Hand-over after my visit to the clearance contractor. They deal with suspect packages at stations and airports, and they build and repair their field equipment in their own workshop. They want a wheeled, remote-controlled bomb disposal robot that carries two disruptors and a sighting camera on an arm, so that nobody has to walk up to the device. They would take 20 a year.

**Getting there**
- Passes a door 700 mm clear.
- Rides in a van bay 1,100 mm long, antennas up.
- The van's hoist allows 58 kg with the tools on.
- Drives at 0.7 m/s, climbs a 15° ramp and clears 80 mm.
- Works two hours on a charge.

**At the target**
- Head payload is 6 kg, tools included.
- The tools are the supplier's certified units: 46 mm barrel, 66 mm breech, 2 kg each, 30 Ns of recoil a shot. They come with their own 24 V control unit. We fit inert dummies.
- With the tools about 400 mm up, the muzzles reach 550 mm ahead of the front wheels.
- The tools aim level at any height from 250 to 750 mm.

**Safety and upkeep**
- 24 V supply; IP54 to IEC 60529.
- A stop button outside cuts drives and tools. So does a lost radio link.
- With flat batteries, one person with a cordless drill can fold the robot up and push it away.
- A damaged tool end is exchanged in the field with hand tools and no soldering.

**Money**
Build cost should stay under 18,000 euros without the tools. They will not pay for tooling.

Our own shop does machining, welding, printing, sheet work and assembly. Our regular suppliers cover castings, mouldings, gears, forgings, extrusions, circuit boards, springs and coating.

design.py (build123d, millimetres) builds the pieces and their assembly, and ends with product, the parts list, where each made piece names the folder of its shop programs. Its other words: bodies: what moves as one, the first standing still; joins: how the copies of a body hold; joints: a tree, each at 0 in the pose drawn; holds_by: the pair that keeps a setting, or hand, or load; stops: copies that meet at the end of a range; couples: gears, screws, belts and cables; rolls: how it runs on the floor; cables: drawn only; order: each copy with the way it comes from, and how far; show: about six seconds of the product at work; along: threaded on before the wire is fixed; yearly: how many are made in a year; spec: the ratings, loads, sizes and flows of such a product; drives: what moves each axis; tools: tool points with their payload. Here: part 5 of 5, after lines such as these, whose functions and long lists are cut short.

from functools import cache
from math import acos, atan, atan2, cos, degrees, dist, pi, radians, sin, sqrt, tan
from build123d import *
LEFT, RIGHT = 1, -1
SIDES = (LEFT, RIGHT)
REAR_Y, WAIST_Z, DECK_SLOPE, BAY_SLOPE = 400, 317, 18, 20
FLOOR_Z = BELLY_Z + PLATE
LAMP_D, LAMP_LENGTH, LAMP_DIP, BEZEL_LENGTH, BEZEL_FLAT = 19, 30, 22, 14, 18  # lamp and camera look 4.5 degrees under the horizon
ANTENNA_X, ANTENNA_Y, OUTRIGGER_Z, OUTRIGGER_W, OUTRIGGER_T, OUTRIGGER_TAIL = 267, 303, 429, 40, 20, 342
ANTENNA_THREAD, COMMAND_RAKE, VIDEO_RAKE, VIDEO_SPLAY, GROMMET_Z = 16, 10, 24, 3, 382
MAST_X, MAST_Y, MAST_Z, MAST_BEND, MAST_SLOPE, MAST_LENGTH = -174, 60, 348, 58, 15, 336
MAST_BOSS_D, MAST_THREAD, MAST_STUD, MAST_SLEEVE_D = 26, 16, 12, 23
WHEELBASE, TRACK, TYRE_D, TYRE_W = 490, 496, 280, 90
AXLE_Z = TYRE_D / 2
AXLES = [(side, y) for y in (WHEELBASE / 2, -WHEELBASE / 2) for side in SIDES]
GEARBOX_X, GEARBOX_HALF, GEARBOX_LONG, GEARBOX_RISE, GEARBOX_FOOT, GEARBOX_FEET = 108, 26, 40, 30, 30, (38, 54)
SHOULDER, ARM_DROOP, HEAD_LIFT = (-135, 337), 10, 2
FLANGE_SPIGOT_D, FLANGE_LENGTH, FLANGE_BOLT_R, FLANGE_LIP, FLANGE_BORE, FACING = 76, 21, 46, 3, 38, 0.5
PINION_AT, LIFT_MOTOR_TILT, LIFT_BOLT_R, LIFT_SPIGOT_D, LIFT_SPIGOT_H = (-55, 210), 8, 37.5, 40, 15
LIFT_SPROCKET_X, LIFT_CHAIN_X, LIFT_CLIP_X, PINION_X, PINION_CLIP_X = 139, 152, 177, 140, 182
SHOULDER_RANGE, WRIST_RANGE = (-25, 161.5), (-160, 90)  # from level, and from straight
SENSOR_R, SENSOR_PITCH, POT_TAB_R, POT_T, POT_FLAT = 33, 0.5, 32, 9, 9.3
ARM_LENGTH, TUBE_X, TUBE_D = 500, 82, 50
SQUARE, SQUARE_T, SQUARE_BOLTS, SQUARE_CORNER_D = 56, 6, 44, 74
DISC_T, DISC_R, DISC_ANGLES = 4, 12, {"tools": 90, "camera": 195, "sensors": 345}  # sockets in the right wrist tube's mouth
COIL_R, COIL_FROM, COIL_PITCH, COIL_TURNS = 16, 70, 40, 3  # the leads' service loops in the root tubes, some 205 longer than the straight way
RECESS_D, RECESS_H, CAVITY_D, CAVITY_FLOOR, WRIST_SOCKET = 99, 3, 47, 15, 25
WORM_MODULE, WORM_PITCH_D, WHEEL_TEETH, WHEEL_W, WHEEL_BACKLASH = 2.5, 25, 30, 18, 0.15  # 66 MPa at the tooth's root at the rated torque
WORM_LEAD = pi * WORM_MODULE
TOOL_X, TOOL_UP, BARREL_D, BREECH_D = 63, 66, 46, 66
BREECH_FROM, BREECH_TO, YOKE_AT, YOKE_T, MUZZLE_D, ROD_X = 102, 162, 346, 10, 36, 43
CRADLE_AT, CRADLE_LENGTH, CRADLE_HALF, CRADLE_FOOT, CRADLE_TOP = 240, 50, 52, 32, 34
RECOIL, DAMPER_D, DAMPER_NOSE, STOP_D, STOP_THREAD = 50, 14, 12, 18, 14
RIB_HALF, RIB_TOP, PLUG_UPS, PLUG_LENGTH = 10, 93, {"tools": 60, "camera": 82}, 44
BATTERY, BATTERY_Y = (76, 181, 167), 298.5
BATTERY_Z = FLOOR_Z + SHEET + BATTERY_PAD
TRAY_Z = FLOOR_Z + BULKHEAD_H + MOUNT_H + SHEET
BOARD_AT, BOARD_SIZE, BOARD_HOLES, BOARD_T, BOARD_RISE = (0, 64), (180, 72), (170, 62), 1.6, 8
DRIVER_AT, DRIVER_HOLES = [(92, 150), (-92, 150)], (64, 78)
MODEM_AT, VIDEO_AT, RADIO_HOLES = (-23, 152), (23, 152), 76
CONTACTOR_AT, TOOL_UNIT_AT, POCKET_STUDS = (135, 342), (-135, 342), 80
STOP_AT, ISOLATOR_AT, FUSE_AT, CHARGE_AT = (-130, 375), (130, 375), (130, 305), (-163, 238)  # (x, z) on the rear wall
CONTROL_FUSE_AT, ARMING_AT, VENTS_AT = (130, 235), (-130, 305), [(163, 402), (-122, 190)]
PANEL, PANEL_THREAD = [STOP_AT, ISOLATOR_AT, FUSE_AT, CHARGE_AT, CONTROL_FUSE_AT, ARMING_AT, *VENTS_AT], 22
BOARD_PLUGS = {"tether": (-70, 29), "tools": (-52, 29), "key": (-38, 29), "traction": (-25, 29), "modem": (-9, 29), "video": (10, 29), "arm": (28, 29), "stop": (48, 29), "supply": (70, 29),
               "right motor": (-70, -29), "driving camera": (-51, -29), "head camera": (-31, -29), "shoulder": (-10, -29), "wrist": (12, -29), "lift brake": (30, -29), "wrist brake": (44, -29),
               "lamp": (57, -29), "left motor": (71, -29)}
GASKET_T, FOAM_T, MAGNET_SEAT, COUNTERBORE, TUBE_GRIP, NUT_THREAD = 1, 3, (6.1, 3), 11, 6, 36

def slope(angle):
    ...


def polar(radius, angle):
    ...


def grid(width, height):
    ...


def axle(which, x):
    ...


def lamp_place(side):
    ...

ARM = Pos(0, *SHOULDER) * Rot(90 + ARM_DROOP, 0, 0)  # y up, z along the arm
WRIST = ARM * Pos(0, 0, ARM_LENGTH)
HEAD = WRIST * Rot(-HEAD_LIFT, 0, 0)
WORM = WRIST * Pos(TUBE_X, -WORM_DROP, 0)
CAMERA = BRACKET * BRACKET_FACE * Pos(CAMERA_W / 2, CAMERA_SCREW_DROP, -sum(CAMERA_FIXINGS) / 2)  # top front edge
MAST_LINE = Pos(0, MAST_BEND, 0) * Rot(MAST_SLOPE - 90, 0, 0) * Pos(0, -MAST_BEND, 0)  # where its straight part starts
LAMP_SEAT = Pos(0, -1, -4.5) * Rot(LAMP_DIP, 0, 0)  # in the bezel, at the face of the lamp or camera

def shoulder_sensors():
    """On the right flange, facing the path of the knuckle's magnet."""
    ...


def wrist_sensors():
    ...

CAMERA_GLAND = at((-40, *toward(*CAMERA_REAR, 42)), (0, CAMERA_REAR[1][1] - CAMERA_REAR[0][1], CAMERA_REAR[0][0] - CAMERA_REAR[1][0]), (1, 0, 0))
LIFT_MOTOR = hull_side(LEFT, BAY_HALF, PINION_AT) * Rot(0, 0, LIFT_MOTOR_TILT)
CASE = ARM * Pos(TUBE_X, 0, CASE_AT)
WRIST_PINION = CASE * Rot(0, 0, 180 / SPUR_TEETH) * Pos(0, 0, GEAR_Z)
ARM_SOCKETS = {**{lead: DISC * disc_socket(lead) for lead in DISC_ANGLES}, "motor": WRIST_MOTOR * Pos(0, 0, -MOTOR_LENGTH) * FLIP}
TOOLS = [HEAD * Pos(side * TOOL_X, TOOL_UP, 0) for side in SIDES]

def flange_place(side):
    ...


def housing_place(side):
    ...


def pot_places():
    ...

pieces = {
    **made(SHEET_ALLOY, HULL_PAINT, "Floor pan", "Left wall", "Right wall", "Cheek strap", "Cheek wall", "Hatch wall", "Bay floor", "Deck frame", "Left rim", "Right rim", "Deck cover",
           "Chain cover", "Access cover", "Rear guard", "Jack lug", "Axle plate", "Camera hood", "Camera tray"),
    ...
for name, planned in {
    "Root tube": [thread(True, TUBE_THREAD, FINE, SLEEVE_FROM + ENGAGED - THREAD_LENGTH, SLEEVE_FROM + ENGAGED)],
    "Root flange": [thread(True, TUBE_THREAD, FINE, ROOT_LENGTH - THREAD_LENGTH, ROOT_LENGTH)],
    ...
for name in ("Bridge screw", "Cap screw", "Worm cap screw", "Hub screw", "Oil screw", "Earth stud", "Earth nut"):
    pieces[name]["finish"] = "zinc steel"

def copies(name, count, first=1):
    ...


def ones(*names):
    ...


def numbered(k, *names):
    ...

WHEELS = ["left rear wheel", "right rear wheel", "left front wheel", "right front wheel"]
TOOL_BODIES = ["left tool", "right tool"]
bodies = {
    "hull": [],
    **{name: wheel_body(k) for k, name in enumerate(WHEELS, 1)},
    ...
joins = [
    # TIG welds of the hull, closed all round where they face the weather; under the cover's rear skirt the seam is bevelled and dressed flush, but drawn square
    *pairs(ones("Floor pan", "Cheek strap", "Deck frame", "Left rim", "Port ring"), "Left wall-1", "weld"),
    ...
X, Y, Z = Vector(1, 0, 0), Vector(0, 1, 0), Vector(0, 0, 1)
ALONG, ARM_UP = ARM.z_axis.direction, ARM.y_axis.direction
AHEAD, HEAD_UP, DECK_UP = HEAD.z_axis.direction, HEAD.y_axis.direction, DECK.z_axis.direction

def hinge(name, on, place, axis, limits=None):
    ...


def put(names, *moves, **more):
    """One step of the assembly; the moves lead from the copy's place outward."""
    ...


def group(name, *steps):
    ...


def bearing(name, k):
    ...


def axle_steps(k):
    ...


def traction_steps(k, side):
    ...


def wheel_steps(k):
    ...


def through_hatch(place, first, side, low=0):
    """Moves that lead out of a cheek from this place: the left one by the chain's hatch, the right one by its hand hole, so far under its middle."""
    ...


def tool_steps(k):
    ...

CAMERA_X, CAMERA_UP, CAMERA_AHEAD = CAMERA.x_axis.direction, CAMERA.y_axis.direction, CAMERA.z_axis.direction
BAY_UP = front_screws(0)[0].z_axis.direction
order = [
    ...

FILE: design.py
    group("mast", put("Cable mast-1"), put("Mast clip-1", MAST_LINE.z_axis.direction * 90)), put("@mast", Z * 60), put(copies("Clip screw", 2), Y * 30),
    *[step for k, side in enumerate(SIDES, 1) for step in (put(f"Wall grommet-{k}", X * side * 20), put(f"Port seal-{k}", X * side * 20), put(f"Port cap-{k}", X * side * 40),
                                                           put(f"Wear strip-{k}", Z * 3, Y * 200, Z * 60, X * -side * 60, Z * 350))],
    *[step for k in (3, 4, 1, 2) for step in axle_steps(k)],
    put(ones("Shoulder gearmotor", "Shoulder output"), X * -70, Y * 310, Z * 400), put(copies("Gearmotor washer", 4), X * 80), put(copies("Gearmotor screw", 4), X * 80),
    group("jack", put("Jack screw-1"), put("Jack nut-1", Y * 30)), put("@jack", Y * -18, X * 15, Z * 50, X * 60),
    put("Pinion key-1", LIFT_MOTOR.x_axis.direction * 6, X * 70), put("Shoulder pinion-1", X * 70), put("Pinion circlip-1", X * 50),
    put(copies("Drive chain", 2), in_place="wound"), *traction_steps(1, LEFT), *traction_steps(2, RIGHT),

    group("left flange", put("Drive flange-1"), put(bearing("Shoulder bearing", 1), X * 30), put("Flange circlip-1", X * 20), put("Drum spacer-1", X * -20)), put("@left flange", X * -50, Z * 200),
    group("right flange", put("Sensor flange-1"), put(bearing("Shoulder bearing", 2), X * -30), put("Flange circlip-2", X * -20), put(copies("Limit switch", 2), X * -40)),
    put("@right flange", X * 50, Z * 200), put(copies("Flange screw", 4), X * -40, Z * 200), put(copies("Flange screw", 4, 5), X * 40, Z * 200),

    # The arm's root half; the tubes' lead-ins face left. Its leads are drawn through the shaft's windows by the open tubes, and then get their plugs.
    group("root", put("Drum tube-1"), put("Knuckle-1", X * 30), put("Knuckle-2", X * -30), put("Magnet-1", X * -20), put("Shoulder seal-1", X * 20), put("Shoulder seal-2", X * -20),
          put(ones("Root stub", "Root tube"), ALONG * 80), put("Root flange-1", ALONG * 20), put(copies("Root screw", 4), ALONG * 130), put(copies("Root collar", 2), ALONG * 80)),
    put("@root", Z * 300), put("Shoulder shaft-1", X * 360), put(copies("Shoulder dowel", 2), ALONG * 100, Z * 200),
    put("Sprocket spacer-1", X * 80), put("Shoulder key-1", ALONG * -6, X * 70), put("Shoulder key-2", ALONG * 6, X * 70), put("Shoulder sprocket-1", X * 70), put("Shoulder circlip-1", X * 50),
    put("Shoulder chain-1", in_place="wound"),
    put(ones("Potentiometer", "Potentiometer rotor"), *through_hatch(pot_places()[0], X * -18, RIGHT, low=27)), put("Thumb screw-1", *through_hatch(pot_places()[0] * Pos(POT_TAB_R, 0), X * -20, RIGHT, low=27)),
    # Each sleeve is screwed on by itself, on thread sealant, until both ends lie equally far from the shoulder, and is locked by its root collar.
    *[step for k in (1, 2) for step in (group(f"sleeve {k}", put(f"Sleeve-{k}"), put(f"Lock collar-{k}", ALONG * -190), put(f"Bridge block-{k}", ALONG * -110)), put(f"@sleeve {k}", ALONG * 40))],

    put("Access gasket-1", X * 3, Y * -200), put("Access cover-1", X * 3, Y * -200), put([f"Access screw-{k}" for k in (1, 4, 5, 6)], X * 120, Y * -220),
    put(copies("Access screw", 2, 2), X * 9, Z * 150),  # the arm is raised to drive these two
    put("Chain gasket-1", X * 30), put("Chain cover-1", X * 30), put(copies("Cover screw", 7), X * 30),

    # Its wrist half is built and wired on the bench, from the head's sockets back to those in its tubes' ends, before the caps go on.
    group("wrist",
          put("Wrist hub-1"), put("Magnet-2", X * -20), put("Wrist shaft-1", X * 140), put("Wrist dowel-1", AHEAD * 90),
          group("worm box", put("Worm housing-1"), put(bearing("Wrist bearing", 1), X * -30), put(bearing("Worm bearing", 1), ALONG * -100)), put("@worm box", X * 90),
          put("Wrist spacer-1", X * 90), put("Wrist key-1", AHEAD * -6, X * 80),
          group("wheel", put("Limiter hub-1"), put("Worm wheel-1", X * 60), put("Limiter nut-1", X * 40)), put("@wheel", X * 90), put("Wrist circlip-1", X * 60),
          put("Worm-1", ALONG * -100, lead=WORM_LEAD, at=WORM.position), put(bearing("Worm bearing", 2), ALONG * -60), put("Preload nut-1", ALONG * -50),
          put("Gear key-1", X * 10), put("Spur gear-1", ALONG * -30), put("Gear circlip-1", ALONG * -15), put(copies("Case dowel", 2), ALONG * -20),
          group("gear case", put("Gear case-1"), put(ones("Wrist gearmotor", "Wrist output"), ALONG * -40), put(copies("Motor screw", 4), ALONG * 40),
                put("Gear key-2", WRIST_PINION.x_axis.direction * 5, ALONG * 30), put("Spur gear-2", ALONG * 30), put("Gear circlip-2", ALONG * 15)), put("@gear case", ALONG * -40),
          put("Flanged tube-1", ALONG * -160), *[put(f"Case screw-{k}", ALONG * -40, (X * x + ARM_UP * y) * 2) for k, (x, y) in enumerate(grid(SQUARE_BOLTS, SQUARE_BOLTS), 1)],
          put("Motor plug-1", ALONG * -20),
          group("sensor box", put("Sensor housing-1"), put(bearing("Wrist bearing", 2), X * 30), put(copies("Limit switch", 2, 3), X * -100), put("Wrist tube-1", ALONG * -50), put("Tube screw-1", X * -50)),
          put("@sensor box", X * -50), put("Wrist circlip-2", X * -80), put(numbered(2, "Potentiometer", "Potentiometer rotor"), X * -80), put("Potentiometer screw-1", X * -80),
          put("Forearm-1", AHEAD * 50), put("Tube screw-2", HEAD_UP * -50), put("Cable bush-1", HEAD_UP * 20), put("Carrier-1", HEAD_UP * 60), put("Carrier clamp-1", HEAD_UP * -60),
          put(copies("Clamp screw", 4), HEAD_UP * -60), put(ones("Head plug", "Tool plug"), AHEAD * -30, HEAD_UP * 80), put("Tool coupling-1", AHEAD * 30), put("Nose cap-1", AHEAD * 40),
          put("Worm gasket-1", X * 20), put("Worm cap-1", X * 20), put(copies("Worm cap screw", 6), X * 30), put("Cap gasket-1", X * -20), put("Wrist cap-1", X * -20), put(copies("Cap screw", 4), X * -30),
          group("sockets", put("Socket disc-1"), put(["Arm plug-1", "Head plug-2", "Tool plug-2"], ALONG * -20)), put("@sockets", ALONG * -20), put(copies("Sleeve seal", 2), ALONG * -110)),
    # The service loops are drawn out of the sleeves, and the plugs are mated in the open. With both lock collars slid back the half is pushed straight home; then each collar is screwed up.
    put("@wrist", ALONG * 130, aside={name: ALONG * -30 for name in copies("Lock collar", 2)}),
    put("Bridge plate-1", ARM_UP * 30), put(copies("Bridge screw", 8), ARM_UP * 30), put(copies("Bridge set screw", 4), ARM_UP * -30),

    put("Contactor-1", Z * 30, X * -60, Z * 350), put("Tool control unit-1", Z * 30, X * 60, Z * 350), put(copies("Floor nut", 4, 7), Z * 380),
    put(copies("Panel seal", len(PANEL)), Y * 20), put(ones("Stop button", "Isolator", "Fuse holder", "Charging socket", "Control fuse holder", "Arming switch") + copies("Battery vent", 2), Y * 60),
    *[put(f"Panel nut-{k}", Y * -55, X * (-0.6 * x), Z * 300) for k, (x, z) in enumerate(PANEL, 1)],
    *[step for k in (1, 2) for step in (group(f"bulkhead {k}", put(f"Bulkhead-{k}"), put(copies("Mount nut", 2, 2 * k - 1), Z * -110)), put(f"@bulkhead {k}", Z * 380))],
    put(copies("Floor nut", 4), Z * 380), put(copies("Rubber mount", 4), Z * 300),
    group("tray", put("Electronics tray-1"), put(copies("Unit nut", 12) + copies("Board standoff", 5), Z * -20), put(copies("Motor driver", 2) + ones("Radio modem", "Video transmitter"), Z * 30),
          put(copies("Unit screw", 12), Z * 50)),
    put("@tray", Z * 260), put(copies("Tray screw", 4), Z * 260), put("Controller board-1", Z * 260), put(copies("Board screw", 5), Z * 260),
    put(ones("Command antenna base", "Command whip"), Z * 40), put(ones("Video antenna base", "Video whip"), Z * 40),
    *[step for k in (1, 2, 3, 4) for step in wheel_steps(k)],

    *tool_steps(1), *tool_steps(2),
    group("camera", put("Camera tray-1"), put("Camera frame-1", CAMERA_UP * 70),
          put("Camera grommet-1", (CAMERA * CAMERA_GLAND).z_axis.direction * 20), put("Block camera-1", CAMERA_UP * 70), put(copies("Camera screw", 2), CAMERA_UP * -20),
          put("Camera window-1", CAMERA_AHEAD * 20), put("Camera hood-1", CAMERA_UP * 70), put(copies("Hood screw", 2), CAMERA_X * 20), put("Camera bracket-1", CAMERA_X * -20),
          put(copies("Frame screw", 2), CAMERA_X * -50)),
    put("@camera", X * 80), put(copies("Bracket screw", 2), HEAD_UP * -60),

    group("battery tray", put("Battery tray-1"), put("Battery pad-1", Z * 40)), put("@battery tray", Z * 30, Y * -6, Z * 350), put("Battery-1", Z * 380), put("Battery-2", Z * 380),
    group("strap", put("Battery strap-1"), put("Strap pad-1", Z * -190)), put("@strap", Z * 380), put(copies("Floor nut", 2, 5), Z * 380),
    put("Deck seal-1", Z * 150), group("deck", put("Deck cover-1"), put(copies("Cover stiffener", 2) + ["Rest beam-1"], DECK_UP * -50), put(copies("Arm rest", 2), DECK_UP * 30),
                                       put(copies("Rest nut", 2), DECK_UP * -50)),
    put("@deck", Z * 200), put(copies("Deck screw", 2), Z * 50), put(copies("Deck screw", 2, 3), BAY_UP * 200),
]


def cable(diameter, finish, *corners):
    """A cable along its corners, each rounded to 3.5 diameters. A corner is a point on the hull, or (body, point)."""
    corners = [(c[0], Vector(c[1])) if isinstance(c[0], str) else ("hull", Vector(c)) for c in corners]
    ways = [(b[1] - a[1]).normalized() for a, b in zip(corners, corners[1:])]
    through = [[*corners[0], ways[0]]]
    for (body, point), a, b in zip(corners[1:], ways, ways[1:]):
        cut = 3.5 * diameter * slope(a.get_angle(b) / 2)
        through += [[body, point - a * cut, a], [body, point + b * cut, b]] if cut > 0.1 else [[body, point, a]]
    return {"d": diameter, "finish": finish, "through": through + [[*corners[-1], ways[-1]]]}


def on(body, frame, *points):
    return [(body, (frame * Pos(*point)).position) for point in points]


def drop(x, y, z, height):
    """From that height down onto a terminal."""
    return [(x, y, height), (x, y, z)]


def plug(name, height):
    return drop(BOARD_AT[0] + BOARD_PLUGS[name][0], BOARD_AT[1] + BOARD_PLUGS[name][1], TRAY_Z + BOARD_RISE + BOARD_T, height)


def driver(side, x, row, height):
    """A driver's terminal: the arm's driver is on the left; row 1 takes the supply, row -1 the motors."""
    return drop(side * DRIVER_AT[0][0] + x, DRIVER_AT[0][1] + row * 26, TRAY_Z + 30, height)


def radio(place, y, height):
    return drop(place[0], place[1] + y, TRAY_Z + 22, height)


def pole(side, row, height):
    return drop(side * (BATTERY[0] / 2 + 26), BATTERY_Y + row * 76, BATTERY_Z + BATTERY[2] + 5, height)


def panel(place, dx, dz, y):
    return [(place[0] + dx, y, place[1] + dz), (place[0] + dx, REAR_Y + GASKET_T - 42, place[1] + dz)]


def pocket(place, top, dx, dy, height):
    return drop(place[0] + dx, place[1] + dy, FLOOR_Z + top, height)


def plug_end(lead):
    """Where a lead enters its plug in the arm."""
    return (ARM.inverse() * ARM_SOCKETS[lead] * Pos(0, 0, PLUG_LENGTH)).position


def service_loop(side, angle, end):
    """A loose coil in a root tube, from that angle round to a plug."""
    corner = lambda k, z: Vector(side * TUBE_X, 0, z) + Vector(polar(COIL_R, angle + 60 * k))
    last = COIL_FROM + COIL_TURNS * COIL_PITCH
    return on("arm", ARM, corner(0, COIL_FROM - 16), *[corner(k, COIL_FROM + k * COIL_PITCH / 6) for k in range(6 * COIL_TURNS + 1)], corner(0, last + 15), end - Z * 8, end)


def left_shoulder(up):
    """Into the shoulder shaft from the left cheek, to the wrist motor's plug."""
    return [(181, 30, 255 + 1.2 * up), (181, -62, 296 + 1.2 * up), (188, -96, 316 + 1.2 * up), *on("hull", ARM, (188, up, 0)),
            *on("arm", ARM, (140, up, 0), (TUBE_X + 1, up, 0), (TUBE_X + 1, up, 22)), *service_loop(LEFT, 90 if up > 0 else -90, plug_end("motor") + Y * up)]


def right_shoulder(up, lead):
    """The same on the right, to a plug on the socket disc."""
    return [(-170, 20, 288 + up), *on("hull", ARM, (-170, up, 0)),
            *on("arm", ARM, (-130, up, 0), (-TUBE_X - 2, up, 0), (-TUBE_X - 2, up, 22)), *service_loop(RIGHT, -DISC_ANGLES[lead], plug_end(lead))]


def right_tube(up, lead, x):
    """From the back of a socket on the disc to the wrist."""
    return on("arm", ARM_SOCKETS[lead], (0, 0, -10), (0, 0, -40)) + on("arm", ARM, (x, up, 440))


def to_head(up, socket):
    """Through the wrist shaft and the forearm to one of the head's sockets."""
    turn = CRADLE_AT + up
    return [*on("arm", WRIST, (-92, up, 0)), *on("head", HEAD, (-50, up, 0), (-1, up, 0), (-1, up, 60), (0, 0, turn), (0, socket, turn), (0, socket, CRADLE_AT - CRADLE_LENGTH / 2 + 10))]


RED, DARK, GREY = "red rubber", "black rubber", "grey rubber"
PLUG_END = CRADLE_AT - CRADLE_LENGTH / 2 - PLUG_LENGTH
POT_PLACES = pot_places()
# Rails: +24 V from two batteries in series, through the 40 A fuse and the key isolator.
#   Drive rail, 24 V 40 A, behind the contactor: traction driver (2 x 200 W motors, 20 A peak each, 2.5 mm2) and arm driver (shoulder 6 A, wrist 3 A peak).
#   Control rail, 24 V 3 A, through its one fuse of 4 A, on the rear wall: lamp and relays, each on a switch of the board.
#   Safe rail, the control rail behind the stop button: contactor coil and four brakes, each on a switch of the board, and the arming key.
#   12 V 2 A from the board, loaded to 0.67 A: the driving camera and, through a relay, modem and video transmitter. 12 V 1 A from a regulator of its own: the head camera, 0.25 A.
#   5 V 1 A from the board: processor, tilt sensor, encoders, potentiometers and limit switches.
#   Both cameras, the wrist's sensors and the wrist's brake each have a self-resetting fuse, so that a damaged lead costs only what hangs on it.
#   Without power the arm is wound off the deck through the port in the chin; under the cover a lever on each traction gearbox then frees the wheels.
# The tool supplier's unit has power only while the stop button is out, the key on the rear wall is turned and the processor holds a relay, which breaks both poles.
#   The processor holds that relay only while the wrist's potentiometer reads -75 degrees or more: folded further, the left breech would recoil into the worm housing.
#   Power alone works no tool: the operator's commands for the left or the right one reach the unit on an RS-485 line of its own.
# The processor drops contactor, brakes and tool relay 0.3 s after the link is lost, or under 21 V; it ramps the wheels down first.
# It limits speed and ramps to what the pose and the tilt sensor allow, and past 120 degrees of shoulder it drives only with the wrist folded back.
# It keeps the forearm off the ground and the hull: the wrist folds right back only once the arm is raised.
# One relay picks the driving or the head camera. The radios' relay, while it is off, so that the robot can work in radio silence.
# The charger's leads, 4 mm2, join behind the 40 A fuse. A low and a high vent let the batteries' gas out, and the hull sheds the drives' heat.
cables = [
    # Supply, 6 mm2
    cable(5, RED, *pole(LEFT, -1, 300)[::-1], *pole(RIGHT, -1, 300)),
    cable(5, RED, *pole(LEFT, 1, 301)[::-1], (64, 330, 301), *panel(FUSE_AT, -4, -4, 330)),
    cable(5, RED, *panel(FUSE_AT, 4, 4, 335)[::-1], *panel(ISOLATOR_AT, 4, -4, 335)),
    cable(5, RED, *panel(ISOLATOR_AT, -4, 4, 318)[::-1], (120, 305, 240), *pocket(CONTACTOR_AT, 58, -14, -14, 195)),
    cable(5, RED, *pocket(CONTACTOR_AT, 58, 14, -14, 272)[::-1], *driver(LEFT, 22, 1, 272)),
    cable(5, RED, *driver(LEFT, 12, 1, 268)[::-1], *driver(RIGHT, 12, 1, 268)),
    cable(5, DARK, *pole(RIGHT, 1, 310)[::-1], *driver(RIGHT, -22, 1, 310)),
    cable(5, DARK, *driver(RIGHT, -12, 1, 280)[::-1], *driver(LEFT, -12, 1, 280)),
    cable(4, RED, *panel(CHARGE_AT, 3, 0, 335)[::-1], (-150, 335, 325), (100, 335, 325), *panel(FUSE_AT, -3, 5, 335)),
    cable(4, DARK, *panel(CHARGE_AT, -3, 0, 342)[::-1], (-166, 342, 292), *pole(RIGHT, 1, 292)),
    cable(5, RED, *panel(ISOLATOR_AT, 4, 4, 298)[::-1], *panel(CONTROL_FUSE_AT, 4, -4, 298)),
    cable(3, RED, *panel(CONTROL_FUSE_AT, -4, 4, 340)[::-1], (105, 335, 285), *plug("supply", 285)),
    cable(3, DARK, *driver(LEFT, -22, 1, 290)[::-1], *plug("supply", 290)),
    # Stop circuit
    cable(4, GREY, *plug("stop", 305)[::-1], (-100, 300, 375), *panel(STOP_AT, 4, 0, 330)),
    cable(4, GREY, *panel(STOP_AT, -4, 0, 322)[::-1], (165, 322, 350), (170, 335, 230), *pocket(CONTACTOR_AT, 58, 14, 14, 190)),
    cable(3, GREY, *plug("key", 312)[::-1], (-110, 270, 322), *panel(ARMING_AT, 0, 0, 325)),
    # Motors and their brakes and encoders
    *[cable(6, DARK, *driver(RIGHT, side * 16, -1, 276)[::-1], (side * 156, 110, 276), (side * 156, 110, 218), (side * (GEARBOX_X + 24), 110, AXLE_Z + GEARBOX_RISE + 24)) for side in SIDES],
    *[cable(4, GREY, *plug(name, 256)[::-1], (side * GEARBOX_X, 8, 256), (side * GEARBOX_X, 8, AXLE_Z + GEARBOX_RISE), (side * GEARBOX_X, WHEELBASE / 2 - 220, AXLE_Z + GEARBOX_RISE))
      for name, side in (("left motor", LEFT), ("right motor", RIGHT))],
    cable(5, DARK, *driver(LEFT, -16, -1, 284)[::-1], (0, 13, 284), (0, 13, 160), *on("hull", LIFT_MOTOR, (-150, -40, -110), (-150, -40, -62))),
    cable(4, GREY, *plug("lift brake", 250)[::-1], (20, 4, 250), (20, 4, 135), *on("hull", LIFT_MOTOR, (-218, -40, -100), (-218, -40, -60))),
    cable(4, DARK, *driver(LEFT, 16, -1, 290)[::-1], *left_shoulder(2)), cable(3, GREY, *plug("wrist brake", 240)[::-1], (150, 38, 240), *left_shoulder(-2)),
    # Joint sensors
    cable(3, GREY, *plug("shoulder", 262)[::-1], (-160, 15, 262), *on("hull", POT_PLACES[0], (0, 16, 28), (0, 16, POT_T))),
    cable(3.5, GREY, *plug("wrist", 270)[::-1], *right_shoulder(0, "sensors")),
    cable(3.5, GREY, *right_tube(0, "sensors", -TUBE_X), *on("arm", WRIST, (-TUBE_X, 0, -22), (-106, 8, 0), (-104, 0, 28), (-86, -6, 16), (-75, -6, 15))),
    *[cable(2, GREY, *on(body, frame, (x, y, 25), (x, y, 42), (x * 0.45, y * 0.45, 42), (x * 0.45, y * 0.45, top)))
      for body, frame, places, top in (("hull", flange_place(RIGHT), shoulder_sensors(), FLANGE_LENGTH + POT_T), ("arm", housing_place(RIGHT), wrist_sensors(), CAVITY_FLOOR + POT_T)) for x, y in places],
    # Board to drivers, radios, tool unit, control cable and lamp
    cable(3, GREY, *plug("traction", 264)[::-1], *driver(RIGHT, 26, -1, 264)), cable(3, GREY, *plug("arm", 264)[::-1], *driver(LEFT, -26, -1, 264)),
    cable(3, GREY, *plug("modem", 256)[::-1], *radio(MODEM_AT, -22, 256)), cable(3, GREY, *plug("video", 256)[::-1], *radio(VIDEO_AT, -22, 256)),
    cable(3, GREY, *plug("tools", 296)[::-1], (-120, 230, 296), *pocket(TOOL_UNIT_AT, 70, 12, -16, 296)),
    cable(4, GREY, *plug("tether", 278)[::-1], (MAST_X, MAST_Y, 278), (MAST_X, MAST_Y, MAST_Z - MAST_STUD)),
    cable(3, GREY, *plug("lamp", 246)[::-1], (171, 12, 246), (171, -60, 262), (171, -215, 262), *on("hull", lamp_place(LEFT) * LAMP_SEAT, (0, 0, -56), (0, 0, -LAMP_LENGTH))),
    # Video and antennas
    cable(3, GREY, *plug("driving camera", 244)[::-1], (-174, 20, 244), (-174, -200, 244), *on("hull", lamp_place(RIGHT) * LAMP_SEAT, (0, 0, -56), (0, 0, -LAMP_LENGTH))),
    *[cable(4, DARK, *radio(place, 22, 320)[::-1], (side * 150, ANTENNA_Y, GROMMET_Z), (side * ANTENNA_X, ANTENNA_Y, GROMMET_Z), (side * ANTENNA_X, ANTENNA_Y, OUTRIGGER_Z - 16))
      for place, side in ((VIDEO_AT, LEFT), (MODEM_AT, RIGHT))],
    # To the head: the camera's lead, and the tool unit's own screened lead
    cable(3.5, DARK, *plug("head camera", 292)[::-1], *right_shoulder(3.6, "camera")), cable(3.5, DARK, *right_tube(3.6, "camera", -92), *to_head(2, PLUG_UPS["camera"])),
    cable(3.5, RED, *pocket(TOOL_UNIT_AT, 70, -12, -16, 284)[::-1], *right_shoulder(-3.6, "tools")), cable(3.5, RED, *right_tube(-3.6, "tools", -92), *to_head(-2, PLUG_UPS["tools"])),
    # Two loops to the camera box
    *[cable(3.5, DARK, *on("head", HEAD, (way * 1.8, PLUG_UPS["camera"], PLUG_END), (way * 1.8, PLUG_UPS["camera"], 140), (4 + way * 2, 128 - way * 6, 92), (60, 128 - way * 7, 44), (118, 84 - way * 4, 26)),
            *on("head", CAMERA * CAMERA_GLAND, (0, way * 1.8, 36), (0, way * 1.8, -12)), *on("head", CAMERA, (-10, way * 2 - 32, -140), (-10, way * 2 - 32, -102))) for way in (-1, 1)],
    *[cable(2.5, finish, *on("head", HEAD, (0, PLUG_UPS["tools"], PLUG_END), (side * 3, PLUG_UPS["tools"], 152), (side * 6, 108, 102)),
            *on(body, HEAD, (side * 36, 96, 62), (side * TOOL_X, TOOL_UP, 62), (side * TOOL_X, TOOL_UP, BREECH_FROM - 14)))
      for side, body, finish in zip(SIDES, TOOL_BODIES, (RED, "#c8c8c0 plastic"))],
]

product = {
    "name": "Bomb disposal robot",
    "yearly": 20,
    "pieces": pieces,
    "bodies": bodies,
    "joins": joins,
    "joints": [
        *[hinge(name, "hull", axle(which, TRACK / 2).position, X) for name, which in zip(WHEELS, AXLES)],
        hinge("shoulder", "hull", ARM.position, -X, [angle + ARM_DROOP for angle in SHOULDER_RANGE]),
        hinge("shoulder pinion", "hull", (LIFT_CHAIN_X, *PINION_AT), -X),
        hinge("wrist", "arm", WRIST.position, -X, [angle - HEAD_LIFT for angle in WRIST_RANGE]),
        hinge("worm", "arm", WORM.position, ALONG),
        hinge("wrist pinion", "arm", CASE.position, ALONG),
        # Each tool slides back in its cradle against its two dampers, at most until its yoke meets the stop sleeves; the dampers' springs return it
        *[{"name": name, "type": "slide", "on": "head", "moves": name, "at": (tool * Pos(0, 0, CRADLE_AT)).position, "axis": AHEAD, "range": [-RECOIL, 0],
           "holds_by": numbered(k, "Damper rod", "Damper")} for name, tool, k in zip(TOOL_BODIES, TOOLS, (1, 3))],
    ],
    "stops": [{"joint": name, "at": end, "between": pair} for k, name in enumerate(TOOL_BODIES, 1)
              for end, pair in ((-RECOIL, [f"Yoke-{k}", f"Stop sleeve-{2 * k - 1}"]), (0, numbered(2 * k - 1, "Damper rod", "Damper")))],
    "couples": [
        # The drive chains are drawn taut, though 122 links leave 1 mm for the front housings to take up
        *[{"follows": WHEELS[k + 1], "drive": WHEELS[k - 1], "between": [f"Drive sprocket-{k + 2}", f"Drive sprocket-{k}"], "belt": f"Drive chain-{k}"} for k in (1, 2)],
        {"follows": "shoulder pinion", "drive": "shoulder", "between": ones("Shoulder pinion", "Shoulder sprocket"), "belt": "Shoulder chain-1"},
        {"follows": "worm", "drive": "wrist", "ratio": -WHEEL_TEETH, "between": ones("Worm", "Worm wheel")},
        {"follows": "wrist pinion", "drive": "worm", "ratio": -1, "between": ["Spur gear-2", "Spur gear-1"]},
    ],
    "rolls": {"along": -Y, "wheels": [[name, f"Tyre-{k}"] for k, name in enumerate(WHEELS, 1)]},
    "drives": [
        # 200 W at 3,000 rpm through 50:1 at 58 %
        *[{"joint": WHEELS[k - 1], "by": numbered(k, "Traction gearmotor", "Traction output"), "rated": 18, "peak": 35, "speed": 360, "brake": True} for k in (1, 2)],
        # 60 W at 3,000 rpm through 2,000:1 at 38 %
        {"joint": "shoulder", "by": ones("Shoulder gearmotor", "Shoulder output"), "rated": 140, "peak": 200, "speed": 9, "brake": True},
        # 40 W at 6,000 rpm through 3,600:1 at 28 % would give 64 Nm; the driver holds it to 50. The torque limiter slips at 70 Nm from either side, and the potentiometer lies beyond it.
        {"joint": "wrist", "by": ones("Wrist gearmotor", "Wrist output"), "rated": 40, "peak": 50, "speed": 10, "brake": True},
    ],
    "tools": [{"on": "Carrier-1", "at": (HEAD * Pos(0, TOOL_UP, CRADLE_AT)).position, "payload_kg": 6}],
    "cables": cables,
    "order": order,
    "show": [
        {"move": {"shoulder": 170, "wrist": -160}, "seconds": 1.6},
        {"move": {"roll": 600}, "seconds": 1.3},
        {"move": {"shoulder": 35, "wrist": -40}, "seconds": 1.4},
        {"light": True, "seconds": 0.4},
        {"move": {"shoulder": -10, "wrist": 35}, "seconds": 1.2},
        {"move": {"shoulder": 0, "wrist": 0, "roll": 0}, "seconds": 1.2},
    ],
    "spec": {"grams": 58000, "size": [590, None, None], "volts": 24, "ip": 54},
}
